We sell black-lacquered bedroom furniture with gold-coloured metal fittings, and our customers keep asking for a chest of drawers to go with the beds. Please design one. It is a premium piece, and we expect to sell about 200 a year.

It holds folded clothes in five drawers. Three take stacks of jumpers 120 mm high, and two take smaller things up to 80 mm. Each drawer should hold three garments side by side, each folded to 280 x 400 mm. It must fit a space 1,150 mm wide, 600 mm deep and 1,250 mm high. A cleaning head 100 mm high has to pass underneath. Rooms are narrow, so at rest the pulls may stand out no more than 3 mm.

Each drawer carries up to 12 kg, and the top 40 kg. A drawer should open at least 270 mm and, with 8 kg in it, need no more than 45 N. People will jerk a drawer against the end of its travel; allow for 250 N. It must not fall out, yet the owner must be able to take it out without tools. Dust and small items must not get from one drawer into the next.

The chest has to pass ASTM F2057 for stability and come with wall restraints to ASTM F3096. Two people carry it upstairs, so we'd like it under 70 kg empty. If weight and stability conflict, stability comes first.

Homes range from 35 to 60% relative humidity over the year, and the drawers must not jam in any season. The chest will stand on carpet and on hard floors, which it mustn't scratch. Our customers keep furniture for decades, so parts that wear should be replaceable with something any hardware shop sells.

---

**What the brief comes down to**

The hard cases are a fully open, loaded drawer, a 250 N jerk at its stop, and the stability test. From 35 to 60% humidity, wood gains about four points of moisture. I allow solid cherry 0.28% of growth per point across its grain, so the joints must let it move.

**Fitting five drawers**

1. *Full-width drawers in one stack.* A centre partition would split the row of three garments. Each box is 949 mm wide and 455 mm deep inside. The deep drawers have 142 mm from bottom to top of back, the shallow ones 95 mm. Pitches of 200 and 153 mm, 30 mm top and base boards and 155 mm legs give 1,022 x 533 x 1,124 mm.

2. *Solid cherry for what shows.* Its closed grain takes a smooth black lacquer, and moulded edges can be cut straight into it. The middle of each front is set back 10 mm, and top and base follow that step.

**Keeping it upright**

3. *A travel of 272 mm.* Full-extension slides would open 455 mm. Five drawers of about 19 kg, loaded, would move 183 mm further out: 95 x 9.81 x 0.183 = 171 Nm more tipping moment. I estimate 151 Nm in reserve with five empty drawers out; 12 kg in each takes 5 x 12 x 9.81 x 0.049 = 29 Nm, so 122 Nm is left. Full extension would tip the chest.

4. *A steel counterweight low on the back.* In the hardest test case, 27.2 kg on the top drawer's edge with the rear raised, I estimate a shortfall of 41 Nm without it. Using the full 600 mm depth would move the case's centre back about 33 mm and gain 76 x 9.81 x 0.033 = 25 Nm. Moving the front legs 18 mm forward gains about 18 Nm. Together that would leave 2 Nm, too little to rest on an estimate. A 960 x 250 x 10 mm flat weighs 18.8 kg and acts 485 mm behind the front glides: 90 Nm. It lies within the top's 15 mm rear overhang. Two wall straps hang from the top rear rail.

**Drawers that run in every season**

5. *Wooden sides on nylon strips.* Ball-bearing slides would run more lightly, but a replacement decades later must match their length and hole pattern. Self-adhesive 12 x 2 mm strip is easy to buy. Strips lie under and over each drawer side; the upper ones stop the open drawer from tipping.

6. *A centre guide.* A channel under the drawer straddles a 21 mm maple guide, faced with 2 mm nylon strip on both flanks, with 0.5 mm of play a side. At the stop 197 mm is still engaged, so the front's ends can skew 1/197 x 507 = 2.6 mm. Steering by the sides, with 2.5 mm of play over 227 mm, would allow 5.6 mm. Even with the drawer's back lifted by its 2.5 mm of play, the channel reaches 2.5 mm down the guide's flanks.

7. *Quarter-sawn maple sides, 12 mm thick.* A deep side is 174.5 mm high and swells about 1.3 mm in 2.5 mm of play. Flat-sawn, it would take 2.4 mm. A deep front swells 197 x 4 x 0.28% = 2.2 mm in a 3 mm gap.

8. *A case that moves as one.* The sides' grain runs upright and the top's runs along the front, so both grow front to back, by 5 to 6 mm. The pine web frames have rails glued into the sides; the runners between them are glued in front only, with 3 mm free behind. One screw holds each side fast to the base at mid-depth, and four more sit in slots. Plywood panels in the frames and base separate the drawers.

**Stopping a drawer, and letting it out**

9. *A maple turn button inside each drawer's back.* It meets a block under the frame above with 7.5 mm of overlap. A quarter turn by hand drops it clear. A fixed stop would need a tool to release it. At 250 N the button's free end sees 250 x 8.25 / (22 x 8²/6) = 9 MPa, with the grain along its arm.

**A pull that disappears**

10. *A hinged bail in a pocket.* A knob would exceed the 3 mm limit. The bail lies flush, and a fingertip has 9.6 mm behind its lower bar. Square heels stop it at about 91 degrees, before it can mark the lacquer. At 250 N the bar sees about 70 MPa if the arms give it no stiffness; the cast brass yields at 80 to 120 MPa, depending on the mould. The plate's two screws sit 22 mm from the pocket's ends, because only 6.4 mm of wood remains behind it.

**Legs**

11. *Turned cherry legs, 60 mm tapering to 31 mm.* Stretchers join them left to right; front to back only the 25 mm tenons hold. If two legs take a 250 N jerk, each tenon sees 125 x 155 / (π x 25³/32) = 13 MPa; cherry breaks at about 85 MPa. Brass ferrules protect the feet, and nylon glides protect the floor.

**Making 200 a year**

- Top, case sides, base and fronts: routed. Stopped housings and pockets get round corners.
- Rails, runners, guides and channels: sawn from planed strip, then grooved, tongued or drilled. One 4.2 mm groove takes both panel and tongue.
- Drawer sides: routed lying flat, which leaves rounded roots on the dovetails; the sockets match.
- Legs: turned, then drilled in a jig.
- Ferrules: spun from brass sheet, so they widen toward the mouth.
- Pull plates and bails: investment cast, with pin holes and threads machined.
- Drawer backs and turn buttons: routed.
- Plywood panels, stretchers and stop blocks: sawn from stock sheet, rod and strip.
- Counterweight: sawn from stock flat, its edges chamfered 1 mm so that the coating holds there, drilled and powder coated.
- Guide strips: cut from the bought strip to 8 mm, the guide's height, and bevelled in front to lead the channel on.
- Bought: screws, dowels, pins, washers, glides, strips and straps.

**Assembly, from the floor up**

1. Glue the base frame round its panel; fit its guide and strips.
2. Join each pair of legs with a stretcher, fit ferrules and glides, and glue the legs into the base.
3. Build the five web frames with their stop blocks, guides and strips.
4. Dowel and glue the frames between the sides, set the case on the base and screw it from below.
5. Fit the top, then back, counterweight and straps.
6. Screw each button to its drawer back, glue up the drawers and fit the pulls.
7. Slide each drawer in with its button turned aside, then turn the button upright.

**Check against the brief**

- Space: met, 1,022 x 533 x 1,124 mm.
- Garments and stacks: met, 949 x 455 mm inside (447 mm deep at the button), 142 and 95 mm high.
- Cleaning head: met, 118 mm under the stretchers, the lowest place.
- Pulls: met, flush.
- Travel: met, 272 mm.
- 40 kg on top: met. The top sees 392 x 976/4 / (533 x 30²/6) = 1.2 MPa. With all 195 kg on two legs, a base rail sees 957 x 52.5 / (60 x 30²/6) = 5.6 MPa, also far below cherry's 85 MPa.
- 12 kg a drawer: the bottom's stress is low, 118 x 455/8 / (950 x 6²/6) = 1.2 MPa. Its sag is to be tested; I estimate up to 2.2 mm. On a 10 mm guide the channel would rub after 1 mm, so the guide is 8 mm thick, which leaves 3 mm for the sag.
- 45 N with 8 kg: to be tested. The bail sits 111 mm and the upper strips 177 mm above the lower ones, so pulling tips the drawer further. With 310 mm of travel and friction assumed at 0.15, the upper strips would press on its sides with (153 x 111 + 60 x 111) / (164 + 0.15 x 177) = 124 N at the stop, and the pull would be 0.15 x (153 + 2 x 124) = 60 N. So the stop block ends the travel at 272 mm, still above the 270 mm asked: there the upper strips press with (153 x 73 + 44 x 111) / (202 + 0.15 x 177) = 70 N, and the pull is 0.15 x (153 + 2 x 70) = 44 N, and more if the channel rubs. That hangs on the assumed friction, so the pull must be measured before the chest is released.
- 250 N jerk: to be tested. The drawer's back may spring about 7 mm. On the top pull, 1.03 m up, the jerk also tips the chest with 250 x 1.03 = 258 Nm. With all drawers empty and the other four shut, I estimate only 151 + 4 x 7 x 9.81 x 0.272 = 226 Nm in reserve. By these figures the jerk lifts the rear feet. How far it does so in its short time must be worked out before release; if the chest could tip over, the counterweight must grow.
- Removal without tools: met. With the button turned, it and the drawer's back pass 4.5 mm under the stop block, or 2 mm with the back lifted.
- Dust and small items: met, a panel under every drawer.
- ASTM F2057: to be tested; I estimate 48 Nm in reserve in the hardest case. Straps are bought to F3096.
- Under 70 kg: missed, 95 kg, or 76 kg without the counterweight. With the drawers out, about 60 kg remains to carry. A question for the buyer: may the 70 kg count without the drawers, if they are always carried up separately?
- Seasons: met by the swelling sums above.
- Floors: met, nylon under every foot.
- Replaceable wear parts: met, the strips and glides. The maple channel is glued to its drawer and would wear on a bare maple guide, so the guide carries the same 2 mm nylon strip on both flanks, and the strip takes the wear.
- Cost: not costed.

One more trade-off remains. A drawer hangs about 3 mm low at its stop (2.5 x 272/202).

design.py (build123d, millimetres) builds the pieces and their assembly, and ends with product, the parts list, where each made piece names the folder of its shop programs.

FILE: design.py
"""Five-drawer chest in black-lacquered cherry, with flush brass bails and brass-shod legs."""
from collections import namedtuple
from math import radians, sin, tan

from build123d import *


# Outside; y = 0 is the front edge of top and base
WIDTH, DEPTH, LEG_H = 1022, 533, 155
CASE_W, CASE_D = 1014, 518
EDGE = 30                                               # thickness of top and base
STEP, STEP_X, STEP_R, CORNER_R = 10, 300, 8, 5          # the middle is set back, between 45 degree ogees
REED_R, BEAD_R = 4, 3                                   # round reed next to the case, bead away from it
QUIRKS, QUIRK_W, QUIRK_D = (9, 23), 1, 2                # grooves on either side of the wide reed
DEEP, SHALLOW, GAP = 200, 153, 3                        # pitches of the fronts, gap between them
PITCHES = [DEEP] * 3 + [SHALLOW] * 2
BASE_Z = LEG_H + EDGE
LEVELS = [GAP + sum(PITCHES[:i]) for i in range(6)]     # top faces of the frames, above the base
CASE_H = LEVELS[-1]
FACE_Y, LIP, SIDE_Y = 4, 5, 10                          # face of the fronts, their end lips, front edge of the sides

# Case
FIT = 0.2                                               # room for glue in housings and grooves
BOARD, HOUSING, HOUSING_R, HOUSING_IN = 19, 6, 6.5, 4   # sides and frames, stopped housings
FRONT_T = 30                                            # at the flanks
RAIL_W, NOTCH, NOTCH_R, RUNNER_W = 65, 14, 3.5, 28      # web frames
DUST_T, TONGUE, SWELL = 4, 10, 3                        # dust panel, its groove, room for the sides to move
SLOTTER_D = 32                                          # the stopped grooves end in this cutter's arc
BACK_T, REBATE, BACK_LAP = 4, 13, 20                    # the back, and its laps on the sides and the base
BACK_SCREW_X, CORNER_SCREW_X = 165, 470
GUIDE_W, GUIDE_T, GUIDE_L, GUIDE_NOSE = 21, 8, 476, 4   # the nose runs on over the strips on its flanks
STRIP_W, STRIP_T, STRIP_L, STRIP_IN = 12, 2, 410, 1     # nylon, under and over each waxed drawer side
SCREW_SLOT, SINK = 8, 0.5                               # travel of a screw in its slot, its head under the face
INNER = CASE_W / 2 - BOARD
RAIL_Y, BACK_Y = FACE_Y + FRONT_T, CASE_D - BACK_T
MID_Y, SPAN = (RAIL_Y + BACK_Y) / 2, BACK_Y - RAIL_Y - 2 * RAIL_W  # middle of a frame, rail to rail
OPENING = INNER - RUNNER_W
RUNNER_L = SPAN - SWELL                                 # between its shoulders
GUIDE_SCREW_Y = (SPAN + RAIL_W) / 2
RAIL_DOWELS_Y = (-8, 12)                                # from the middle of a rail toward its groove
BASE_JOINTS, BASE_DOWELS_X, BASE_DOWEL_Z = (99, 419), (478, 498), -18  # where the base's ends meet its rails
BASE_MID, BASE_SPAN = sum(BASE_JOINTS) / 2, BASE_JOINTS[1] - BASE_JOINTS[0]
BASE_SLOTS_Y = ((32, 64), (456, 492))                   # screws through the base's front and back into the sides
BASE_SCREW_X, BASE_SCREWS_Y = INNER + BOARD / 2, (*BASE_SLOTS_Y[0], BASE_MID, *BASE_SLOTS_Y[1])
SIDE_DOWELS = [(MID_Y + way * (GUIDE_SCREW_Y - y), z - BOARD / 2) for z in LEVELS[1:] for way in (-1, 1) for y in RAIL_DOWELS_Y]
TOP_DOWELS_Y = (35, 170, 305, 440)
TOP_DOWEL_X = INNER + (BOARD + HOUSING) / 2
SIDE_SCREWS_Z = [z + pitch / 2 for z, pitch in zip(LEVELS, PITCHES)]
FOOT_SCREWS = [(s * x, -BACK_LAP / 2) for s in (-1, 1) for x in (BACK_SCREW_X, CORNER_SCREW_X)]
BACK_SCREWS = ([(s * (INNER + REBATE / 2), z) for s in (-1, 1) for z in SIDE_SCREWS_Z]
               + [(s * BACK_SCREW_X, z - BOARD / 2) for s in (-1, 1) for z in LEVELS[1:]] + FOOT_SCREWS)

# Against tipping: a counterweight low on the back (ASTM F2057) and two wall straps (ASTM F3096)
WEIGHT_W, WEIGHT_H, WEIGHT_T, WEIGHT_Z = 960, 250, 10, -28  # steel flat, within the top's overhang
WEIGHT_EDGE = 1                                         # chamfer, so that the coating holds on the edges
STRAP_W, STRAP_T, STRAP_L = 16, 2, 150
ANCHOR_X = 330                                          # screws of weight and straps
WEIGHT_SCREWS = [(s * ANCHOR_X, z) for z in (-BACK_LAP / 2, LEVELS[1] - BOARD / 2) for s in (-1, 1)]
STRAP_SCREWS = [(s * ANCHOR_X, CASE_H - BOARD / 2) for s in (-1, 1)]

# Fastenings
Screw, Dowel = namedtuple("Screw", "d length pilot clear"), namedtuple("Dowel", "d length")
BASE_SCREW, GUIDE_SCREW = Screw(5, 70, 3.5, 5.5), Screw(3.5, 25, 2.5, 4)
BACK_SCREW, GLIDE_SCREW = Screw(3, 20, 2.1, 3.4), Screw(3.5, 20, 2.5, 4)
WEIGHT_SCREW = Screw(4.5, 40, 3.2, 5)
STRAP_SCREW, BUTTON_SCREW = Screw(4.8, 32, WEIGHT_SCREW.pilot, WEIGHT_SCREW.clear), Screw(4.2, 19, 3, 4.5)  # pan heads
BASE_DOWEL, TOP_DOWEL, TOP_DOWEL_UP = Dowel(8, 40), Dowel(6, 40), 15
RAIL_DOWEL, RAIL_DOWEL_OUT = Dowel(6, 30), 9
PULL_SCREW_L = 10                                       # M4
WASHER_D, WASHER_T, WAVE_T, WAVE_GAP = 20, 1.5, 0.5, 0.7  # a wave washer lies flat on a pull, and springs on a button
SPARE = 1                                               # blind holes are so much deeper than what goes in
BASE_PILOT_L, BACK_PILOT_L = 35, BACK_SCREW.length - BACK_T + SPARE     # a base screw's point cuts on past its pilot
ANCHOR_PILOT_L = WEIGHT_SCREW.length + SINK - WEIGHT_T - BACK_T + SPARE
BASE_BORE_L, SIDE_BORE_L = BASE_DOWEL.length / 2 + SPARE, TOP_DOWEL.length - TOP_DOWEL_UP + SPARE
RAIL_BORE_L = RAIL_DOWEL.length - RAIL_DOWEL_OUT + SPARE

# Legs
LEG_X, LEGS_Y, LEG_D, FOOT_D, FOOT_R = 445, (48, 472), 60, 31, 2.5
TENON_D, TENON_L, TENON_CHAMFER = 25, 24, 1
STRETCHER_D, STRETCHER_Z = 25, 131
STRETCHER_END = 8                                       # from the leg's axis
GLIDE_D, GLIDE_H, FERRULE_H, SHEET = 24, 4, 62, 0.76
FERRULE_PLAY, FERRULE_HOLE = 0.3, 5
FERRULE_PIN_Z, FERRULE_PIN_TURN, FERRULE_PIN_HOLE = 48, -20, 1.6
PILOT_D, PILOT_END = 1.15, 9.5                          # for the ferrule's pin, from the leg's axis
GLIDE_PILOT_L = 18
LEG_L = LEG_H - GLIDE_H - SHEET
TAPER = (LEG_D - FOOT_D) / 2 / LEG_L

# Drawers; their origin is on the back of the front, level with the top of the frame below
EASE, POCKET_EASE = 1.5, 1                              # radii on the edges of the fronts, and round their pockets
STROKE = 272                                            # three fifths of the inside; further out, the pull gets too heavy
BOX_T, BOX_L, BOX_END = 12, 475, 467                    # to the tails of the sides, to the outside of the back
PLAY, BACK_DROP = 2.5, 12                               # round the box; the back passes under the stop block
BOTTOM_T, BOTTOM_Z, GROOVE = 6, 16, 5.5
TAIL_D, TAIL_L, TAIL_SLOPE, TAIL_PITCH = 14, 10, 14, 25  # half-blind dovetails
TAIL_T, TAIL_R = 6, 2                                   # tails are cut flat: rebated, and round at the root
CHANNEL_W, CHANNEL_Z, CHANNEL_TONGUE, GUIDE_PLAY = 45, 3, 5, 0.5
MORTISE_W, SMALL_R = 52, 2.5                            # for the channel, in front and back
BUTTON_ARM, BUTTON_TOP, BUTTON_FOOT, BUTTON_T, BUTTON_R = 32, 18, 40, 8, 8  # turn button
STOP_W, STOP_T, STOP_IN, STOP_SCREWS_Y = 30, 12, 2, (-16, 16)  # the block that it meets
CHANNEL_ROOF = BOTTOM_Z - CHANNEL_TONGUE                # 3 mm above the guide, for the bottom's sag
BOX_X, BOX_IN = INNER - PLAY / 2, BOX_END - BOX_T
STOP_L = BOX_IN - BUTTON_T - STROKE - STOP_IN

# Pulls; their origin is on the pivot
BAIL_W, BAIL_H, BAIL_T, BAR, BAIL_R, BAIL_EASE = 178, 41, 11, 13, 4, 1
POST, POST_PLAY, BAIL_PLAY = 13, 0.6, 0.6
PAD_W, PAD_H, PAD_T = 8, 3.5, 0.5                       # where a heel lands
SWING = (-1, 91)                                        # from the bar on the plate to the heels on their pads
FINGER_W, FINGER_D = 148, 9                             # the bar slopes away behind its top edge, for a fingertip
POCKET_W, POCKET_H, POCKET_R, HEEL_ROOM = 181, 45, 5, 2.8
PLATE_T, PLATE_PLAY, BOSS_D, BOSS_L, BOSS_HOLE = 2, 0.7, 8, 5.7, 9
PIN_D, PIN_L, PIN_IN, PIN_SEAT, PIN_BORE = 4, 20, 8, 3.97, 4.2  # ISO 2338 pins, tight in the posts
TAP_D, TAP_DRILL, TAP_L, TAP_HOLE_L = 4, 3.3, 8.6, 9.8  # for ISO 7045 M4 screws
PIVOT = BAIL_T / 2
POST_X = BAIL_W / 2 - BAR - POST_PLAY - POST / 2
PLATE_Y = PIVOT + BAIL_PLAY
POCKET_D = PIVOT + PLATE_Y + PLATE_T
POCKET_Z = PIVOT + HEEL_ROOM - POCKET_H / 2

UP, DOWN = (Align.CENTER, Align.CENTER, Align.MIN), (Align.CENTER, Align.CENTER, Align.MAX)
FROM_CORNER, FROM_LEFT, FROM_FOOT = (Align.MIN, Align.MIN), (Align.MIN, Align.CENTER), (Align.CENTER, Align.MIN)


def box_top(pitch):
    return pitch - BOARD - STRIP_T - PLAY


def tail_heights(pitch):
    """The lowest tail covers the groove for the bottom."""
    return range(BOTTOM_Z + BOTTOM_T // 2, int(box_top(pitch) - TAIL_D / 2) + 1, TAIL_PITCH)


def pivot_height(pitch):
    return (pitch - GAP + BAIL_H) / 2 - PIVOT


def button_height(pitch):
    return box_top(pitch) - BUTTON_ARM


def button_corners():
    return [(BUTTON_TOP / 2, BUTTON_ARM), (-BUTTON_TOP / 2, BUTTON_ARM), (-BUTTON_FOOT / 2, -BUTTON_ARM), (BUTTON_FOOT / 2, -BUTTON_ARM)]


def ogees(y):
    """Corners (x, y, radius) of the two steps of a front whose flanks lie at y."""
    right = [(STEP_X - STEP / 2, y + STEP, STEP_R), (STEP_X + STEP / 2, y, STEP_R)]
    return [(-x, y, r) for x, y, r in reversed(right)] + right


def plan(depth):
    """Corners (x, y, radius) of the moulded edge of top and base."""
    x = WIDTH / 2
    return [(-x, depth, 0), (-x, 0, CORNER_R), *ogees(0), (x, 0, CORNER_R), (x, depth, 0)]


def rounded_line(corners):
    return FilletPolyline([(x, y) for x, y, _ in corners], radius=[r for *_, r in corners[1:-1]])


def reeds():
    """Section of the moulding: x into the wood, y away from the case."""
    low, high = QUIRKS
    with BuildLine() as section:
        reed = RadiusArc((REED_R, 0), (0, REED_R), REED_R)
        crown = Line(reed @ 1, (0, low - REED_R))
        TangentArc(crown @ 1, (QUIRK_D, low), tangent=(0, 1))
        Line((QUIRK_D, low), (QUIRK_D, low + QUIRK_W))
        SagittaArc((QUIRK_D, low + QUIRK_W), (QUIRK_D, high), QUIRK_D)
        Line((QUIRK_D, high), (QUIRK_D, high + QUIRK_W))
        TangentArc((0, EDGE - BEAD_R), (QUIRK_D, high + QUIRK_W), tangent=(0, -1))
        RadiusArc((0, EDGE - BEAD_R), (BEAD_R, EDGE), BEAD_R)
    return section.line


def reeded_board(depth):
    """Stepped board, moulded in front and at both ends; the face toward the case is z = 0."""
    with BuildPart() as board:
        with BuildLine() as edge:
            rounded_line(plan(depth))
        with BuildSketch():
            with BuildLine():
                add(edge.line)
                Line((-WIDTH / 2, depth), (WIDTH / 2, depth))
            make_face()
        extrude(amount=EDGE)
        with BuildSketch(Plane((-WIDTH / 2, depth, 0), x_dir=(1, 0, 0), z_dir=(0, -1, 0))):
            with BuildLine():
                add(reeds())
                Polyline((BEAD_R, EDGE), (BEAD_R, EDGE + 1), (-1, EDGE + 1), (-1, -1), (REED_R, -1), (REED_R, 0))
            make_face()
        sweep(path=edge.wire(), mode=Mode.SUBTRACT)
    return board.part


def bores(points, along, d, depth):
    """Blind holes in the piece that is being built."""
    with Locations([Plane(p, z_dir=along).location for p in points]):
        Cylinder(d / 2, depth, align=UP, mode=Mode.SUBTRACT)


def screw_seat(screw, travel=0):
    """Countersunk hole for a wood screw, down from z = 0; with travel, a slot along y."""
    with BuildPart() as seat:
        for width, depth, taper in ((2 * (screw.d + SINK), screw.d + SINK - screw.clear / 2, 45), (screw.clear, screw.length, 0)):
            with BuildSketch():
                SlotOverall(width + travel, width, rotation=90) if travel else Circle(width / 2)
            extrude(amount=-depth, taper=taper)
    return seat.part


def make_top():
    # edge-glued boards with the grain along the front, drawn as one
    with BuildPart() as top:
        add(reeded_board(DEPTH))
        bores([(s * TOP_DOWEL_X, y, 0) for s in (-1, 1) for y in TOP_DOWELS_Y], (0, 0, 1), TOP_DOWEL.d, TOP_DOWEL_UP + SPARE)
    return top.part


def base_member(x0, x1, y0, y1):
    """One member of the base frame; z = 0 is the ledge that the sides stand on."""
    with BuildPart() as member:
        add(reeded_board(CASE_D), rotation=(0, 180, 0))
        with Locations((0, MID_Y)):
            Box(2 * INNER, BACK_Y - RAIL_Y, GAP, align=UP)      # the lowest drawer runs on this
        with Locations(((x0 + x1) / 2, (y0 + y1) / 2)):
            Box(x1 - x0, y1 - y0, 3 * EDGE, mode=Mode.INTERSECT)
    return member.part


def base_rail(way, y0, y1, leg_y):
    """Long member of the base; way is -1 in front and 1 behind."""
    joint = BASE_JOINTS[way > 0]
    with BuildPart() as rail:
        add(base_member(-WIDTH, WIDTH, y0, y1))
        with BuildSketch(Plane.XY.offset(GAP - BOARD / 2)):
            with Locations((0, joint + way * (TONGUE - SLOTTER_D / 2))):
                SlotCenterToCenter(2 * (OPENING + TONGUE), SLOTTER_D)
        extrude(amount=(DUST_T + FIT) / 2, both=True, mode=Mode.SUBTRACT)
        bores([(s * LEG_X, leg_y, -EDGE) for s in (-1, 1)], (0, 0, 1), TENON_D, TENON_L + SPARE)
        bores([(s * x, joint, BASE_DOWEL_Z) for s in (-1, 1) for x in BASE_DOWELS_X], (0, way, 0), BASE_DOWEL.d, BASE_BORE_L)
        bores([(0, MID_Y + way * GUIDE_SCREW_Y, GAP)], (0, 0, -1), GUIDE_SCREW.pilot, BOARD)
        with Locations([Location((s * BASE_SCREW_X, y, -EDGE), (180, 0, 0)) for s in (-1, 1) for y in BASE_SLOTS_Y[way > 0]]):
            add(screw_seat(BASE_SCREW, SCREW_SLOT), mode=Mode.SUBTRACT)     # slots, so that the sides can move
    return rail.part


def make_base_front():
    return base_rail(-1, -1, BASE_JOINTS[0], LEGS_Y[0])


def make_base_back():
    with BuildPart() as rail:
        add(base_rail(1, BASE_JOINTS[1], CASE_D, LEGS_Y[1]))
        with BuildSketch(Plane.XY.offset(-BACK_LAP)):       # rebate for the back
            with Locations((0, BACK_Y)):
                RectangleRounded(2 * (INNER + REBATE + NOTCH_R), 3 * BACK_T, NOTCH_R, align=FROM_FOOT)
        extrude(amount=EDGE, mode=Mode.SUBTRACT)
        bores([(x, BACK_Y, z) for x, z in FOOT_SCREWS], (0, -1, 0), BACK_SCREW.pilot, BACK_PILOT_L)
        bores([(x, BACK_Y, z) for x, z in WEIGHT_SCREWS[:2]], (0, -1, 0), WEIGHT_SCREW.pilot, ANCHOR_PILOT_L)
    return rail.part


def make_base_end():
    with BuildPart() as end:
        add(Pos(0, -BASE_MID) * base_member(OPENING, WIDTH, *BASE_JOINTS))
        with Locations((OPENING, 0, GAP - BOARD / 2)):
            Box(2 * TONGUE, BASE_SPAN, DUST_T + FIT, mode=Mode.SUBTRACT)
        for s in (-1, 1):
            bores([(x, s * BASE_SPAN / 2, BASE_DOWEL_Z) for x in BASE_DOWELS_X], (0, -s, 0), BASE_DOWEL.d, BASE_BORE_L)
        add(Location((BASE_SCREW_X, 0, -EDGE), (180, 0, 0)) * screw_seat(BASE_SCREW), mode=Mode.SUBTRACT)
    return end.part


def make_side_right():
    # edge-glued boards with the grain upright, so that they move with the top; drawn as one
    with BuildPart() as side:
        with BuildSketch(Plane.YZ):
            with Locations((SIDE_Y, 0)):
                Rectangle(CASE_D - SIDE_Y, CASE_H, align=FROM_CORNER)
        extrude(amount=BOARD)
        with BuildSketch(Plane.YZ):     # housings for the frames; the highest is open above
            with Locations([(RAIL_Y + HOUSING_IN, z - BOARD - FIT / 2) for z in LEVELS[1:-1]]):
                RectangleRounded(CASE_D, BOARD + FIT, HOUSING_R, align=FROM_CORNER)
            with Locations((RAIL_Y + HOUSING_IN, CASE_H - BOARD - FIT / 2)):
                RectangleRounded(CASE_D, 2 * BOARD, HOUSING_R, align=FROM_CORNER)
        extrude(amount=HOUSING, mode=Mode.SUBTRACT)
        with BuildSketch():
            with Locations((0, BACK_Y)):
                Rectangle(REBATE, BACK_T, align=FROM_CORNER)
        extrude(amount=CASE_H, mode=Mode.SUBTRACT)
        bores([(TOP_DOWEL_X - INNER, y, CASE_H) for y in TOP_DOWELS_Y], (0, 0, -1), TOP_DOWEL.d, SIDE_BORE_L)
        bores([(HOUSING, y, z) for y, z in SIDE_DOWELS], (1, 0, 0), RAIL_DOWEL.d, RAIL_DOWEL_OUT + SPARE)
        bores([(BOARD / 2, y, 0) for y in BASE_SCREWS_Y], (0, 0, 1), BASE_SCREW.pilot, BASE_PILOT_L)
        bores([(REBATE / 2, BACK_Y, z) for z in SIDE_SCREWS_Z], (0, -1, 0), BACK_SCREW.pilot, BACK_PILOT_L)
    return side.part


def make_side_left():
    return mirror(make_side_right(), Plane.YZ)


def frame_rail():
    """Rail of a web frame, grooved toward +y; z = 0 is its top."""
    with BuildPart() as rail:
        Box(2 * (INNER + HOUSING), RAIL_W, BOARD, align=DOWN)
        with Locations((0, RAIL_W / 2, -BOARD / 2)):
            Box(CASE_W, 2 * TONGUE, DUST_T + FIT, mode=Mode.SUBTRACT)
        Hole(GUIDE_SCREW.pilot / 2)
        for s in (-1, 1):
            bores([(s * (INNER + HOUSING), y, -BOARD / 2) for y in RAIL_DOWELS_Y], (-s, 0, 0), RAIL_DOWEL.d, RAIL_BORE_L)
    return rail.part


def make_front_rail():
    with BuildPart() as rail:
        add(frame_rail())
        with BuildSketch():     # shoulders that hide the ends of the housings
            with Locations([(s * (INNER + NOTCH), -RAIL_W / 2) for s in (-1, 1)]):
                RectangleRounded(2 * NOTCH, 2 * NOTCH, NOTCH_R)
        extrude(amount=-BOARD, mode=Mode.SUBTRACT)
        with Locations([(0, y) for y in STOP_SCREWS_Y]):
            Hole(GUIDE_SCREW.pilot / 2)
    return rail.part


def make_back_rail():
    with BuildPart() as rail:
        add(frame_rail())
        bores([(s * BACK_SCREW_X, -RAIL_W / 2, -BOARD / 2) for s in (-1, 1)], (0, 1, 0), BACK_SCREW.pilot, BACK_PILOT_L)
        bores([(s * ANCHOR_X, -RAIL_W / 2, -BOARD / 2) for s in (-1, 1)], (0, 1, 0), WEIGHT_SCREW.pilot, ANCHOR_PILOT_L)
    return rail.part


def make_runner():
    with BuildPart() as runner:
        with BuildSketch():
            Rectangle(RUNNER_W + HOUSING, RUNNER_L, align=FROM_LEFT)
        extrude(amount=BOARD / 2, both=True)
        with BuildSketch():
            Rectangle(RUNNER_W + HOUSING, RUNNER_L + 2 * (TONGUE - FIT), align=FROM_LEFT)
        extrude(amount=DUST_T / 2, both=True)
        Box(2 * TONGUE, 2 * RUNNER_L, DUST_T + FIT, mode=Mode.SUBTRACT)
    return runner.part


def dust_panel(span):
    with BuildPart() as panel:
        Box(2 * (OPENING + TONGUE - SWELL), span + 2 * (TONGUE - SWELL), DUST_T)
    return panel.part


def make_dust_panel():
    return dust_panel(SPAN)


def make_base_panel():
    return dust_panel(BASE_SPAN)


def make_stop_block():
    """Hangs under a front rail and points back; the origin is in the middle of the rail's underside."""
    with BuildPart() as block:
        with BuildSketch():
            with Locations((0, STOP_IN - RAIL_W / 2)):
                Rectangle(STOP_W, STOP_L, align=FROM_FOOT)
        extrude(amount=-STOP_T)
        with Locations([Location((0, y, -STOP_T), (180, 0, 0)) for y in STOP_SCREWS_Y]):
            add(screw_seat(GUIDE_SCREW), mode=Mode.SUBTRACT)
    return block.part


def make_guide():
    with BuildPart() as guide:
        with BuildSketch() as strip:
            Rectangle(GUIDE_W, GUIDE_L)
            chamfer(strip.vertices().group_by(Axis.Y)[0], GUIDE_NOSE - STRIP_T)     # leads the channel on
        extrude(amount=GUIDE_T)
        for y, travel in ((-GUIDE_SCREW_Y, 0), (GUIDE_SCREW_Y, SCREW_SLOT)):
            add(Pos(0, y, GUIDE_T) * screw_seat(GUIDE_SCREW, travel), mode=Mode.SUBTRACT)
    return guide.part

def make_guide_strip():
    """Takes the channel's wear on the guide's right flank; turned over, it fits the left one."""
    start, end = GUIDE_NOSE - STRIP_T - GUIDE_L / 2, GUIDE_L / 2
    with BuildPart() as strip:
        with BuildSketch():
            Polygon((0, start), (STRIP_T, start + STRIP_T), (STRIP_T, end), (0, end), align=None)
        extrude(amount=GUIDE_T / 2, both=True)
    return strip.part


def make_back():
    with BuildPart() as back:
        with BuildSketch(Plane.XZ):
            with Locations((0, -BACK_LAP)):
                Rectangle(2 * (INNER + REBATE - FIT), BACK_LAP + CASE_H, align=FROM_FOOT)
            with Locations(WEIGHT_SCREWS + STRAP_SCREWS):
                Circle(WEIGHT_SCREW.clear / 2, mode=Mode.SUBTRACT)
        extrude(amount=BACK_T)
        with Locations([Location((x, 0, z), (-90, 0, 0)) for x, z in BACK_SCREWS]):
            CounterSinkHole(BACK_SCREW.clear / 2, BACK_SCREW.d, counter_sink_angle=90)
    return back.part


def make_counterweight():
    with BuildPart() as weight:
        with BuildSketch(Plane.XZ):
            with Locations((0, WEIGHT_Z)):
                Rectangle(WEIGHT_W, WEIGHT_H, align=FROM_FOOT)
        extrude(amount=-WEIGHT_T)
        chamfer(weight.edges(), WEIGHT_EDGE)
        with Locations([Location((x, WEIGHT_T, z), (-90, 0, 0)) for x, z in WEIGHT_SCREWS]):
            add(screw_seat(WEIGHT_SCREW), mode=Mode.SUBTRACT)
    return weight.part

def make_leg():
    with BuildPart() as leg:
        with BuildSketch(Plane.XZ) as half:
            Polygon((0, 0), (FOOT_D / 2, 0), (LEG_D / 2, LEG_L), (0, LEG_L), align=None)
            with Locations((0, LEG_L)):
                Rectangle((TENON_D - FIT / 2) / 2, TENON_L, align=FROM_CORNER)
            fillet(half.vertices().group_by(Axis.Y)[0].sort_by(Axis.X)[-1], FOOT_R)
            chamfer(half.vertices().group_by(Axis.Y)[-1].sort_by(Axis.X)[-1], TENON_CHAMFER)
        revolve(axis=Axis.Z)
        bores([(0, 0, 0)], (0, 0, 1), GLIDE_SCREW.pilot, GLIDE_PILOT_L)
        for way in (1, -1):     # a pilot for the ferrule's pin on either side, so that the leg has no hand
            out = Vector(way, 0).rotate(Axis.Z, FERRULE_PIN_TURN)
            bores([out * PILOT_END + (0, 0, FERRULE_PIN_Z)], out, PILOT_D, LEG_D)
        bores([(STRETCHER_END, 0, STRETCHER_Z - LEG_H + LEG_L)], (1, 0, 0), STRETCHER_D, LEG_D)
    return leg.part


def make_stretcher():
    with BuildPart() as stretcher:
        Cylinder((STRETCHER_D - FIT / 2) / 2, 2 * (LEG_X - STRETCHER_END) - 1, rotation=(0, 90, 0))
    return stretcher.part


def mandrel():
    """Inside of the ferrule, from the hole in its floor to the rim."""
    r, h = FOOT_D / 2 + FERRULE_PLAY, FERRULE_H - SHEET
    with BuildLine() as inside:
        FilletPolyline((FERRULE_HOLE / 2, 0), (r, 0), (r + TAPER * h, h), radius=FOOT_R)
    return inside.wire()


def make_ferrule():
    with BuildPart() as ferrule:
        with BuildSketch(Plane.XZ):
            with BuildLine():
                add(mandrel())
                offset(amount=SHEET, side=Side.RIGHT)
            make_face()
        revolve(axis=Axis.Z)
        bores([(0, 0, FERRULE_PIN_Z)], (1, 0, 0), FERRULE_PIN_HOLE, LEG_D)
    return ferrule.part


def tail_half(fit=0):
    """Half section of a dovetail socket or, less the fit, of a tail: x across it, y = 0 at the shoulder."""
    length, tip, slope = TAIL_L - fit, (TAIL_D - fit) / 2, radians(TAIL_SLOPE)
    rise = length - TAIL_R * (1 + sin(slope))
    with BuildSketch() as half:
        with BuildLine():
            flank = Polyline((0, 0), (0, -length), (tip, -length), (tip - rise * tan(slope), rise - length))
            root = JernArc(flank @ 1, flank % 1, TAIL_R, -90 - TAIL_SLOPE)
            Line(root @ 1, (0, 0))
        make_face()
    return half.sketch


def tail(fit=0):
    """At the right corner of a drawer."""
    with BuildPart() as prism:
        with BuildSketch(Plane((BOX_X, 0, 0), x_dir=(0, 0, 1), z_dir=(-1, 0, 0))):
            add(tail_half(fit))
            mirror(about=Plane.YZ)
        extrude(amount=TAIL_T)
    return prism.part


def socket():
    """Its round end lies under the shoulder of the drawer's side."""
    with BuildPart() as room:
        add(tail())
        with BuildSketch(Plane((BOX_X - TAIL_T, 0, 0), x_dir=(0, 0, 1), z_dir=(-1, 0, 0))):
            add(tail_half())
        revolve(axis=Axis((BOX_X - TAIL_T, 0, 0), (0, -1, 0)), revolution_arc=180)
    return room.part


def bottom_seat():
    """Groove for a drawer's bottom, with the mortise for the channel's tongue under it."""
    with BuildSketch() as seat:
        with Locations((0, BOTTOM_Z)):
            Rectangle(CASE_W, BOTTOM_T + FIT, align=FROM_FOOT)
        with Locations((0, BOTTOM_Z - CHANNEL_TONGUE)):
            RectangleRounded(MORTISE_W, CHANNEL_TONGUE + BOTTOM_T, SMALL_R, align=FROM_FOOT)
    return seat.sketch


def drawer_front(pitch):
    x, pivot = CASE_W / 2, pivot_height(pitch)
    with BuildPart() as front:
        with BuildSketch():
            with BuildLine():
                rounded_line([(-x, -FRONT_T, 0), *ogees(-FRONT_T), (x, -FRONT_T, 0)])
                Polyline((x, -FRONT_T), (x, LIP - FRONT_T), (BOX_X, LIP - FRONT_T), (BOX_X, 0),
                         (-BOX_X, 0), (-BOX_X, LIP - FRONT_T), (-x, LIP - FRONT_T), (-x, -FRONT_T))
            make_face()
        extrude(amount=pitch - GAP, dir=(0, 0, 1))
        face = front.faces().filter_by(lambda f: f.normal_at().Y < -0.5).edges()
        fillet(face.filter_by(Plane.XY) + face.filter_by(lambda e: abs(e.center().X) > x - 1), EASE)
        with BuildSketch(Plane.XZ.offset(FRONT_T - STEP)):
            with Locations((0, pivot + POCKET_Z)):
                RectangleRounded(POCKET_W, POCKET_H, POCKET_R)
        extrude(amount=-POCKET_D, mode=Mode.SUBTRACT)
        fillet([e for f in front.faces().filter_by(Axis.Y) for w in f.inner_wires() for e in w.edges()], POCKET_EASE)
        bores([(s * POST_X, 0, pivot) for s in (-1, 1)], (0, -1, 0), BOSS_HOLE, FRONT_T)
        with BuildSketch(Plane.XZ):
            add(bottom_seat())
        extrude(amount=GROOVE, mode=Mode.SUBTRACT)
        with Locations([Location((0, 0, z), (0, turn, 0)) for z in tail_heights(pitch) for turn in (0, 180)]):
            add(socket(), mode=Mode.SUBTRACT)
    return front.part


def make_deep_front():
    return drawer_front(DEEP)


def make_shallow_front():
    return drawer_front(SHALLOW)


def drawer_side(pitch):
    """Right side of a drawer; quarter-sawn, so that it swells less than its play."""
    inside = Plane.YZ.offset(BOX_X - BOX_T)
    with BuildPart() as side:
        with BuildSketch(inside):
            with Locations((0, STRIP_T)):
                Rectangle(BOX_L, box_top(pitch) - STRIP_T, align=FROM_CORNER)
        extrude(amount=BOX_T)
        with Locations([(0, 0, z) for z in tail_heights(pitch)]):
            add(tail(FIT))
        with BuildSketch(inside):
            with Locations((0, BOTTOM_Z)):
                Rectangle(BOX_L, BOTTOM_T + FIT, align=FROM_CORNER)
            with Locations((BOX_END - BOX_T / 2, 0)):
                Rectangle(BOX_T + FIT, pitch, align=FROM_FOOT)
        extrude(amount=GROOVE, mode=Mode.SUBTRACT)
    return side.part


def make_deep_side_right():
    return drawer_side(DEEP)


def make_deep_side_left():
    return mirror(drawer_side(DEEP), Plane.YZ)


def make_shallow_side_right():
    return drawer_side(SHALLOW)


def make_shallow_side_left():
    return mirror(drawer_side(SHALLOW), Plane.YZ)


def drawer_back(pitch):
    with BuildPart() as back:
        with BuildSketch(Plane.XZ):
            with Locations((0, CHANNEL_Z)):
                Rectangle(2 * (BOX_X - BOX_T + GROOVE), box_top(pitch) - BACK_DROP - CHANNEL_Z, align=FROM_FOOT)
            RectangleRounded(MORTISE_W, 2 * BOTTOM_Z, SMALL_R, mode=Mode.SUBTRACT)
            with Locations((0, button_height(pitch))):
                Circle(BUTTON_SCREW.pilot / 2, mode=Mode.SUBTRACT)
        extrude(amount=BOX_T)
        with BuildSketch(Plane.XZ.offset(BOX_T)):
            with Locations((0, BOTTOM_Z)):
                Rectangle(CASE_W, BOTTOM_T + FIT, align=FROM_FOOT)
        extrude(amount=-GROOVE, mode=Mode.SUBTRACT)
    return back.part


def make_deep_back():
    return drawer_back(DEEP)


def make_shallow_back():
    return drawer_back(SHALLOW)


def make_drawer_bottom():
    with BuildPart() as bottom:
        Box(2 * (BOX_X - BOX_T + GROOVE) - 1, BOX_IN + 2 * GROOVE - 1, BOTTOM_T, align=UP)
    return bottom.part


def make_channel():
    """Tongued into the front; it runs through the back to the tails of the sides, so that it steers an open drawer."""
    with BuildPart() as channel:
        with BuildSketch(Plane.XZ):
            with Locations((0, CHANNEL_Z)):
                Rectangle(CHANNEL_W, BOTTOM_Z - CHANNEL_Z, align=FROM_FOOT)
            Rectangle(GUIDE_W + 2 * (STRIP_T + GUIDE_PLAY), CHANNEL_ROOF, align=FROM_FOOT, mode=Mode.SUBTRACT)
        extrude(amount=-BOX_L)
        with BuildSketch(Plane.XZ):
            with Locations((0, CHANNEL_ROOF)):
                Rectangle(CHANNEL_W, CHANNEL_TONGUE, align=FROM_FOOT)
        extrude(amount=GROOVE - 0.5)
    return channel.part


def make_turn_button():
    """Heavier at its foot, so that it hangs upright even if its screw works loose."""
    with BuildPart() as button:
        with BuildSketch() as outline:
            Polygon(*button_corners(), align=None)
            fillet(outline.vertices(), BUTTON_R)
        extrude(amount=-BUTTON_T)
        Hole(BUTTON_SCREW.clear / 2)
    return button.part


def cast_pull_plate():
    with BuildPart() as plate:
        with BuildSketch(Plane.XZ.offset(-PLATE_Y)):
            with Locations((0, POCKET_Z)):
                RectangleRounded(POCKET_W - 2 * PLATE_PLAY, POCKET_H - 2 * PLATE_PLAY, POCKET_R - PLATE_PLAY)
        extrude(amount=-PLATE_T)
        with BuildSketch(Plane.XZ.offset(-PLATE_Y)):
            with Locations([(s * POST_X, PIVOT - POST / 2) for s in (-1, 1)]):
                Rectangle(POST, POST)
        extrude(amount=PLATE_Y + PIVOT)
        fillet(plate.edges().group_by(Axis.Y)[0], BAIL_EASE / 2)
        with BuildSketch(Plane.XZ.offset(-PLATE_Y - PLATE_T)):
            with GridLocations(2 * POST_X, 0, 2, 1):
                Circle(BOSS_D / 2)
        extrude(amount=-BOSS_L)
        roots = [e for f in plate.faces().filter_by(Axis.Y) for w in f.inner_wires() for e in w.edges()]
        fillet(roots, BAIL_EASE / 2)
        with BuildSketch(Plane.XZ.offset(-PLATE_Y)):
            with Locations([(s * (BAIL_W - BAR - BAIL_R) / 2, PIVOT - BAIL_EASE) for s in (-1, 1)]):
                Rectangle(PAD_W, PAD_H)
        extrude(amount=PAD_T, taper=45)
    return plate.part


def make_pull_plate():
    with BuildPart() as plate:
        add(cast_pull_plate())
        for s in (-1, 1):
            bores([(s * (POST_X + POST / 2), 0, 0)], (-s, 0, 0), PIN_SEAT, PIN_IN + SPARE)
            for d, depth in ((TAP_DRILL, TAP_HOLE_L), (TAP_D, TAP_L)):
                bores([(s * POST_X, PLATE_Y + PLATE_T + BOSS_L, 0)], (0, -1, 0), d, depth)
    return plate.part


def cast_bail():
    with BuildPart() as bail:
        with BuildSketch(Plane.XZ):
            with Locations((0, PIVOT - BAIL_H)):
                RectangleRounded(BAIL_W, BAIL_H, BAIL_R, align=FROM_FOOT)
            with Locations((0, PIVOT - BAIL_H + BAR)):
                RectangleRounded(BAIL_W - 2 * BAR, BAIL_H, BAIL_EASE, align=FROM_FOOT, mode=Mode.SUBTRACT)
        extrude(amount=PIVOT, both=True)
        fillet(bail.edges().group_by(Axis.Y)[0], BAIL_EASE)
        with BuildSketch(Plane.YZ):     # round behind the pivot; the square heel in front stops the swing
            Rectangle(BAIL_T, BAIL_T, align=FROM_CORNER)
            Circle(PIVOT, mode=Mode.SUBTRACT)
        extrude(amount=BAIL_W, both=True, mode=Mode.SUBTRACT)
        with BuildSketch(Plane.YZ):
            with Locations((PIVOT, PIVOT - BAIL_H + BAR)):
                RegularPolygon(FINGER_D, 4)
        extrude(amount=FINGER_W / 2, both=True, mode=Mode.SUBTRACT)
    return bail.part


def make_bail():
    with BuildPart() as bail:
        add(cast_bail())
        Cylinder(PIN_BORE / 2, BAIL_W + 1, rotation=(0, 90, 0), mode=Mode.SUBTRACT)
    return bail.part


def turned(*outline):
    """A bought part, from its half section (r, z)."""
    with BuildPart() as part:
        with BuildSketch(Plane.XZ):
            Polygon(*outline, align=None)
        revolve(axis=Axis.Z)
    return part.part


def make_wood_screw(d, length, *_):
    return turned((0, 0), (0, -length), (d / 2, 1.2 * d - length), (d / 2, -d / 2), (d, 0))


def make_dowel(d, length):
    r = (d - FIT / 4) / 2
    return turned((0, 0), (r - 0.5, 0), (r, 1), (r, length - 1), (r - 0.5, length), (0, length))


def make_pivot_pin():
    return turned((0, 0), (PIN_D / 2, 0), (PIN_D / 2, PIN_L), (0, PIN_L))


def make_pan_screw(length):
    return turned((0, -length), (2, -length), (2, 0), (4, 0), (4, 1.4), (2.5, 3.1), (0, 3.1))


def make_tapping_screw(d, length, *_):
    return turned((0, -length), (d / 2, 0.8 * d - length), (d / 2, 0), (0.95 * d, 0), (0.95 * d, d / 2), (0.6 * d, 0.8 * d), (0, 0.8 * d))


def make_washer():
    return turned((2.15, 0), (WASHER_D / 2, 0), (WASHER_D / 2, WASHER_T), (2.15, WASHER_T))


def make_wave_washer():
    return turned((2.15, 0), (4.5, 0), (4.5, WAVE_T), (2.15, WAVE_T))


def make_glide_strip():
    with BuildPart() as strip:
        Box(STRIP_W, STRIP_L, STRIP_T, align=UP)
    return strip.part


def make_wall_strap():
    """It hangs from its upper eye until the owner screws the other to a wall stud."""
    eyes = STRAP_L - STRAP_W
    with BuildPart() as strap:
        with BuildSketch():
            with Locations((0, eyes / 2)):
                SlotCenterToCenter(eyes, STRAP_W, rotation=90)
            with Locations((0, 0), (0, eyes)):
                Circle(STRAP_SCREW.clear / 2, mode=Mode.SUBTRACT)
        extrude(amount=STRAP_T)
    return strap.part


def make_ferrule_pin():
    return turned((0, -12), (0.7, -10), (0.7, 0), (1.6, 0), (1.2, 0.6), (0, 0.9))


def make_glide():
    r, head, hole = GLIDE_D / 2, GLIDE_SCREW.d, GLIDE_SCREW.clear / 2
    return turned((head, 0), (r - 2, 0), (r, 2), (r, GLIDE_H), (hole, GLIDE_H), (hole, 1 + head - hole), (head, 1))


if __name__ == "__main__":
    BOTH = (-1, 1)
    REAR = Rot(-90, 0, 0)       # a screw that is driven from behind
    base = Pos(0, 0, BASE_Z)
    frames = [Pos(0, MID_Y, BASE_Z + z) for z in LEVELS]
    drawers = [Pos(0, RAIL_Y, BASE_Z + z) for z in LEVELS[:-1]]
    deep, shallow = drawers[:3], drawers[3:]
    pulls = [at * Pos(0, STEP - FRONT_T + PIVOT, pivot_height(p)) for at, p in zip(drawers, PITCHES)]
    buttons = [at * Pos(0, BOX_IN - BUTTON_T, button_height(p)) * Rot(90, 0, 0) for at, p in zip(drawers, PITCHES)]
    blocks = [at * Pos(0, -GUIDE_SCREW_Y, -BOARD) for at in frames[1:]]
    strips = [at * Pos(s * (BOX_X - BOX_T / 2), STRIP_IN + STRIP_L / 2, z)
              for at, p in zip(drawers, PITCHES) for z in (0, p - BOARD - STRIP_T) for s in BOTH]
    straps = [base * Pos(x, CASE_D, z) * REAR for x, z in STRAP_SCREWS]
    bosses = [at * Pos(s * POST_X, 0, pivot_height(p)) * REAR for at, p in zip(drawers, PITCHES) for s in BOTH]
    feet = [Pos(s * LEG_X, y, LEG_H - LEG_L) for y in LEGS_Y for s in BOTH]
    shoes = [at * Rot(0, 0, FERRULE_PIN_TURN) for at in feet]
    pin_seat = Pos(FOOT_D / 2 + FERRULE_PLAY + TAPER * (FERRULE_PIN_Z + FERRULE_PIN_HOLE) + SHEET, 0, FERRULE_PIN_Z) * Rot(0, 90, 0)
    half_turn = {-1: Rot(0, 0, 180), 1: Rot(0, 0, 0)}

    def copies(piece, places):
        return [place * piece for place in places]

    assembly = Compound(children=[
        base * make_base_front(),  # Base front-1
        base * make_base_back(),  # Base back-1
        *copies(make_base_end(), [base * Pos(0, BASE_MID) * half_turn[s] for s in BOTH]),  # Base end
        *copies(make_dowel(*BASE_DOWEL), [base * Pos(s * x, y - BASE_DOWEL.length / 2, BASE_DOWEL_Z) * REAR
                                          for s in BOTH for y in BASE_JOINTS for x in BASE_DOWELS_X]),  # Base dowel
        base * Pos(0, BASE_MID, GAP - BOARD / 2) * make_base_panel(),  # Base panel-1
        *copies(make_leg(), [at * half_turn[s] for at, s in zip(feet, (1, -1, 1, -1))]),  # Leg
        *copies(make_stretcher(), [Pos(0, y, STRETCHER_Z) for y in LEGS_Y]),  # Stretcher
        *copies(make_ferrule(), shoes),  # Ferrule
        *copies(make_ferrule_pin(), [at * pin_seat for at in shoes]),  # Ferrule pin
        *copies(make_glide(), [at * Pos(0, 0, LEG_L - LEG_H) for at in feet]),  # Glide
        *copies(make_wood_screw(*GLIDE_SCREW), [at * Pos(0, 0, LEG_L - LEG_H + 1) * Rot(180, 0, 0) for at in feet]),  # Glide screw
        base * Pos(-INNER, 0) * make_side_left(),  # Side left-1
        base * Pos(INNER, 0) * make_side_right(),  # Side right-1
        *copies(make_wood_screw(*BASE_SCREW), [Pos(s * BASE_SCREW_X, y, LEG_H + SINK) * Rot(180, 0, 0)
                                               for s in BOTH for y in BASE_SCREWS_Y]),  # Base screw
        *copies(make_front_rail(), [at * Pos(0, -GUIDE_SCREW_Y) for at in frames[1:]]),  # Front rail
        *copies(make_back_rail(), [at * Pos(0, GUIDE_SCREW_Y) * half_turn[-1] for at in frames[1:]]),  # Back rail
        *copies(make_dowel(*RAIL_DOWEL), [base * Pos(s * (INNER + HOUSING + RAIL_DOWEL_OUT), y, z) * Rot(0, -s * 90, 0)
                                          for s in BOTH for y, z in SIDE_DOWELS]),  # Rail dowel
        *copies(make_runner(), [at * Pos(s * OPENING, -SWELL / 2, -BOARD / 2) * half_turn[s] for at in frames[1:] for s in BOTH]),  # Runner
        *copies(make_dust_panel(), [at * Pos(0, 0, -BOARD / 2) for at in frames[1:-1]]),  # Dust panel
        *copies(make_guide(), frames[:-1]),  # Guide
        *copies(make_wood_screw(*GUIDE_SCREW), [at * Pos(0, s * GUIDE_SCREW_Y, GUIDE_T - SINK) for at in frames[:-1] for s in BOTH]),  # Guide screw
        *copies(make_guide_strip(), [at * Pos(s * GUIDE_W / 2, 0, GUIDE_T / 2) * Rot(0, 90 - 90 * s, 0) for at in frames[:-1] for s in BOTH]),  # Guide strip
        *copies(make_glide_strip(), strips),  # Glide strip
        *copies(make_stop_block(), blocks),  # Stop block
        *copies(make_wood_screw(*GUIDE_SCREW), [at * Pos(0, y, SINK - STOP_T) * Rot(180, 0, 0) for at in blocks for y in STOP_SCREWS_Y]),  # Stop screw

        *copies(make_dowel(*TOP_DOWEL), [base * Pos(s * TOP_DOWEL_X, y, CASE_H + TOP_DOWEL_UP - TOP_DOWEL.length)
                                         for s in BOTH for y in TOP_DOWELS_Y]),  # Top dowel
        base * Pos(0, 0, CASE_H) * make_top(),  # Top-1
        base * Pos(0, CASE_D) * make_back(),  # Back-1
        *copies(make_wood_screw(*BACK_SCREW), [base * Pos(x, CASE_D, z) * REAR for x, z in BACK_SCREWS]),  # Back screw
        base * Pos(0, CASE_D) * make_counterweight(),  # Counterweight-1
        *copies(make_wood_screw(*WEIGHT_SCREW), [base * Pos(x, CASE_D + WEIGHT_T - SINK, z) * REAR for x, z in WEIGHT_SCREWS]),  # Weight screw
        *copies(make_wall_strap(), straps),  # Wall strap
        *copies(make_tapping_screw(*STRAP_SCREW), [at * Pos(0, 0, STRAP_T) for at in straps]),  # Strap screw
        *copies(make_deep_front(), deep),  # Deep front
        *copies(make_deep_side_left(), deep),  # Deep side left
        *copies(make_deep_side_right(), deep),  # Deep side right
        *copies(make_deep_back(), [at * Pos(0, BOX_END) for at in deep]),  # Deep back
        *copies(make_shallow_front(), shallow),  # Shallow front
        *copies(make_shallow_side_left(), shallow),  # Shallow side left
        *copies(make_shallow_side_right(), shallow),  # Shallow side right
        *copies(make_shallow_back(), [at * Pos(0, BOX_END) for at in shallow]),  # Shallow back
        *copies(make_drawer_bottom(), [at * Pos(0, BOX_IN / 2, BOTTOM_Z) for at in drawers]),  # Drawer bottom
        *copies(make_channel(), drawers),  # Channel
        *copies(make_turn_button(), buttons),  # Turn button
        *copies(make_tapping_screw(*BUTTON_SCREW), [at * Pos(0, 0, WAVE_GAP) for at in buttons]),  # Button screw
        *copies(make_pull_plate(), pulls),  # Pull plate
        *copies(make_bail(), pulls),  # Bail
        *copies(make_pivot_pin(), [at * Pos(s * (POST_X + POST / 2 - PIN_IN), 0) * Rot(0, s * 90, 0) for at in pulls for s in BOTH]),  # Pivot pin

        *copies(make_pan_screw(PULL_SCREW_L), [at * Pos(0, 0, WASHER_T + WAVE_T) for at in bosses]),  # Pull screw
        *copies(make_washer(), bosses),  # Washer
        *copies(make_wave_washer(), [at * Pos(0, 0, WASHER_T) for at in bosses] + buttons),  # Wave washer
    ])

    def named(piece, first, count=1):
        return [f"{piece}-{n}" for n in range(first, first + count)]

    def put(names, way=None, travel=60):
        return {"put": names, "from": way, "travel": travel} if way else {"put": names}

    def glued(firsts, seconds):
        return [[a, b, "glue"] for a in firsts for b in seconds]

    X, Y, Z = (1, 0, 0), (0, 1, 0), (0, 0, 1)
    LEFT, FRONT, BELOW = (-1, 0, 0), (0, -1, 0), (0, 0, -1)
    sides, long_rails = ["Side left-1", "Side right-1"], ["Base front-1", "Base back-1"]
    bodies, joins, joints, stops = {"case": ["Top-1"]}, [], [], []

    # Base frame and legs
    order = [put(["Base end-1", "Base end-2"]),
             put(["Base panel-1"], Y, 400),
             put(named("Base dowel", 1, 2) + named("Base dowel", 5, 2), FRONT), put(["Base front-1"], FRONT),
             put(named("Base dowel", 3, 2) + named("Base dowel", 7, 2), Y), put(["Base back-1"], Y),
             put(["Guide-1"], Z), put(named("Guide screw", 1, 2), Z), put(named("Guide strip", 1, 2), Z), put(named("Glide strip", 1, 2), Z)]
    joins += glued(["Base panel-1", "Base end-1", "Base end-2"], long_rails)
    for n in range(1, 6):
        joins += glued(named("Guide strip", 2 * n - 1, 2), [f"Guide-{n}"])
    for n in (1, 2):
        joins += glued([f"Glide strip-{n}"], ["Base front-1", f"Base end-{n}"])
    for i in range(4):
        joins += glued(named("Base dowel", 2 * i + 1, 2), [f"Base end-{i // 2 + 1}", long_rails[i % 2]])
    joins += [[f"Ferrule pin-{n}", f"Leg-{n}", "press"] for n in range(1, 5)]      # nailed
    for i in range(2):
        left, right = legs = named("Leg", 2 * i + 1, 2)
        joins += glued(legs, [f"Stretcher-{i + 1}", long_rails[i]])
        order += [{"group": f"legs {i + 1}", "steps": [
            put([f"Stretcher-{i + 1}"]), put([left], LEFT), put([right], X),
            put(named("Ferrule", 2 * i + 1, 2), BELOW, 80),
            put(named("Ferrule pin", 2 * i + 1, 2), tuple(Vector(X).rotate(Axis.Z, FERRULE_PIN_TURN)), 40),
            put(named("Glide", 2 * i + 1, 2), BELOW), put(named("Glide screw", 2 * i + 1, 2), BELOW)]}, put([f"@legs {i + 1}"], BELOW)]

    # Web frames: the rails are dowelled into their housings; runners are glued in front only, so that the sides can move
    dowels = [named("Rail dowel", 1 + i * len(SIDE_DOWELS), len(SIDE_DOWELS)) for i in range(2)]
    carcass = [put(["Side left-1"]), put(dowels[0], X)]
    for n in range(1, 6):
        front, back, block, runners = f"Front rail-{n}", f"Back rail-{n}", f"Stop block-{n}", named("Runner", 2 * n - 1, 2)
        kickers, tracks = named("Glide strip", 4 * n - 1, 2), named("Glide strip", 4 * n + 1, 2)
        joins += glued([front, back], sides) + glued([front], runners + [block])
        for strip, runner in zip(kickers + tracks * (n < 5), 2 * runners):
            joins += glued([strip], [front, runner])
        for side, row in zip(sides, dowels):
            joins += glued(row[4 * n - 4:4 * n - 2], [front, side]) + glued(row[4 * n - 2:4 * n], [back, side])
        steps = [put([front]), put(runners, Y), put([back], Y), put([block], BELOW),
                 put(named("Stop screw", 2 * n - 1, 2), BELOW), put(kickers, BELOW)]
        if n < 5:
            joins += glued([front], [f"Dust panel-{n}"])
            steps.insert(2, put([f"Dust panel-{n}"], Y, 400))
            steps += [put([f"Guide-{n + 1}"], Z), put(named("Guide screw", 2 * n + 1, 2), Z),
                      put(named("Guide strip", 2 * n + 1, 2), Z), put(tracks, Z)]
        order.append({"group": f"frame {n}", "steps": steps})
        carcass.append(put([f"@frame {n}"], X))
    joins += glued(["Top-1"], named("Top dowel", 1, 8) + ["Front rail-5", "Back rail-5"])
    joins += glued(sides[:1], named("Top dowel", 1, 4)) + glued(sides[1:], named("Top dowel", 5, 4))
    order += [{"group": "carcass", "steps": carcass + [put(dowels[1], X), put(["Side right-1"], X)]}, put(["@carcass"], Z),
              put(named("Base screw", 1, 2 * len(BASE_SCREWS_Y)), BELOW, 200), put(named("Top dowel", 1, 8), Z), put(["Top-1"], Z),
              put(["Back-1"], Y), put(named("Back screw", 1, len(BACK_SCREWS)), Y),
              put(["Counterweight-1"], Y), put(named("Weight screw", 1, 4), Y),
              put(named("Wall strap", 1, 2), Y), put(named("Strap screw", 1, 2), Y)]

    # Drawers, from the bottom up
    for n, (size, k) in enumerate([("Deep", 1), ("Deep", 2), ("Deep", 3), ("Shallow", 1), ("Shallow", 2)], 1):
        front, left, right, back = (f"{size} {part}-{k}" for part in ("front", "side left", "side right", "back"))
        bottom, channel, plate, bail, rail, block, button, pivot = (f"{part}-{n}" for part in (
            "Drawer bottom", "Channel", "Pull plate", "Bail", "Front rail", "Stop block", "Turn button", "Button screw"))
        pins, screws, washers, waves = (named(part, 2 * n - 1, 2) for part in ("Pivot pin", "Pull screw", "Washer", "Wave washer"))
        spring = f"Wave washer-{len(bosses) + n}"
        bodies[f"drawer {n}"] = [front, left, right, back, bottom, channel, plate, pivot, spring, *pins, *screws, *washers, *waves]
        bodies[f"bail {n}"], bodies[f"button {n}"] = [bail], [button]
        joins += glued([front, back], [left, right, channel]) + glued([bottom], [channel, front, back, left, right])
        joins += [[pin, plate, "press"] for pin in pins]
        joints += [
            {"name": f"slide {n}", "type": "slide", "on": "case", "moves": f"drawer {n}",
             "at": drawers[n - 1].position, "axis": FRONT, "range": [0, STROKE]},   # with its button turned it comes right out
            {"name": f"swing {n}", "type": "hinge", "on": f"drawer {n}", "moves": f"bail {n}",
             "at": pulls[n - 1].position, "axis": LEFT, "range": SWING, "holds_by": "hand"},
            {"name": f"release {n}", "type": "hinge", "on": f"drawer {n}", "moves": f"button {n}",
             "at": buttons[n - 1].position, "axis": Y, "holds_by": [spring, button]}]
        stops += [{"joint": f"slide {n}", "at": 0, "between": [front, rail]},
                  {"joint": f"slide {n}", "at": STROKE, "between": [button, block]},
                  *[{"joint": f"swing {n}", "at": angle, "between": [bail, plate]} for angle in SWING]]
        order += [
            {"group": f"pull {n}", "steps": [put([plate]), put([bail], FRONT), put(pins[:1], LEFT), put(pins[1:], X)]},
            {"group": f"box {n}", "steps": [
                put([back]), *[put([part], FRONT) for part in (button, spring, pivot)], put([bottom], FRONT), put([channel], BELOW),
                put([front], FRONT), put([left], LEFT), put([right], X), put([f"@pull {n}"], FRONT),
                *[{"put": pair, "path": [(0, 20, 0), (0, 0, DEEP)]} for pair in (washers, waves, screws)]]},
            put([f"@box {n}"], FRONT, DEPTH)]       # its button is turned aside until it has passed the stop block

    def made(material, finish, *names):
        return {name: {"folder": name.lower().replace(" ", "_"), "material": material, "finish": finish} for name in names}

    LACQUER = "#1c1c1e paint"       # satin lacquer, sprayed on case and drawers once they are glued up
    product = {
        "name": "Five-drawer lacquered chest",
        "yearly": 200,
        "pieces": {
            **made("cherry", LACQUER, "Top", "Side left", "Side right", "Base front", "Base back", "Base end",
                   "Leg", "Stretcher", "Deep front", "Shallow front"),
            **made("pine", LACQUER, "Front rail"),
            **made("pine", "pine", "Back rail", "Runner"),
            **made("maple", "maple", "Deep side left", "Deep side right", "Deep back", "Shallow side left", "Shallow side right",
                   "Shallow back", "Guide", "Channel", "Turn button", "Stop block"),
            **made("plywood", "plywood", "Back", "Dust panel", "Base panel", "Drawer bottom"),
            **made("mild steel S235", "black paint", "Counterweight"),
            **made("brass CC754S", "brass", "Pull plate", "Bail"),
            **made("brass C260", "brass", "Ferrule"),
            **{f"{name} screw": {"bought": f"WOOD {d}x{length}"} for name, (d, length, *_) in
               {"Base": BASE_SCREW, "Guide": GUIDE_SCREW, "Stop": GUIDE_SCREW, "Glide": GLIDE_SCREW, "Back": BACK_SCREW,
                "Weight": WEIGHT_SCREW}.items()},
            **{f"{name} screw": {"bought": f"TAPPING {d}x{length}"} for name, (d, length, *_) in
               {"Strap": STRAP_SCREW, "Button": BUTTON_SCREW}.items()},
            **{f"{name} dowel": {"bought": f"fluted beech dowel {d} x {length}", "material": "beech", "finish": "beech"}
               for name, (d, length) in {"Base": BASE_DOWEL, "Top": TOP_DOWEL, "Rail": RAIL_DOWEL}.items()},
            "Pivot pin": {"bought": f"ISO2338 {PIN_D}x{PIN_L}"},
            "Pull screw": {"bought": f"ISO7045 M4x{PULL_SCREW_L}"},
            "Wave washer": {"bought": "DIN137 M4"},
            "Washer": {"bought": f"penny washer 4.3 x {WASHER_D} x {WASHER_T}", "material": "mild steel S235", "finish": "zinc steel"},
            "Ferrule pin": {"bought": "brass escutcheon nail 1.4 x 12", "material": "brass C260", "finish": "brass"},
            "Glide": {"bought": "screw-on nylon furniture glide 24 x 4", "material": "PA6", "finish": "black plastic"},
            "Guide strip": {"bought": f"self-adhesive nylon glide strip {STRIP_W} x {STRIP_T} x {GUIDE_L - GUIDE_NOSE + STRIP_T}, "
                                      f"cut to {GUIDE_T} wide and bevelled in front",
                            "material": "PA6", "finish": "white plastic"},
            "Glide strip": {"bought": f"self-adhesive nylon glide strip {STRIP_W} x {STRIP_T} x {STRIP_L}",
                            "material": "PA6", "finish": "white plastic"},
            "Wall strap": {"bought": f"nylon anti-tip strap {STRAP_W} x {STRAP_L} to ASTM F3096, packed with its wall screw",
                           "material": "PA6", "finish": "black plastic"},
        },
        "bodies": bodies, "joins": joins, "joints": joints, "stops": stops, "order": order,
        "carries": [{"on": ["Top-1"], "newtons": 500}, {"on": named("Drawer bottom", 1, 5), "newtons": 5 * 150}],
        "spec": {"size": [WIDTH, DEPTH, BASE_Z + CASE_H + EDGE],
                 "loads": [{"joint": "swing 3", "newtons": 200},
                           {"on": "Turn button-3", "newtons": 300, "way": Y, "at": buttons[2].position + (0, 0, BUTTON_ARM - BUTTON_R / 2)}]},
        "show": [{"move": {"swing 4": 80}, "seconds": 0.5}, {"move": {"slide 4": STROKE}, "seconds": 1.2},
                 {"move": {"swing 4": 0, "swing 2": 80}, "seconds": 0.5}, {"move": {"slide 4": 0}, "seconds": 1},
                 {"move": {"slide 2": STROKE}, "seconds": 1.2}, {"move": {"swing 2": 0}, "seconds": 0.5},
                 {"move": {"slide 2": 0}, "seconds": 1.1}],
    }
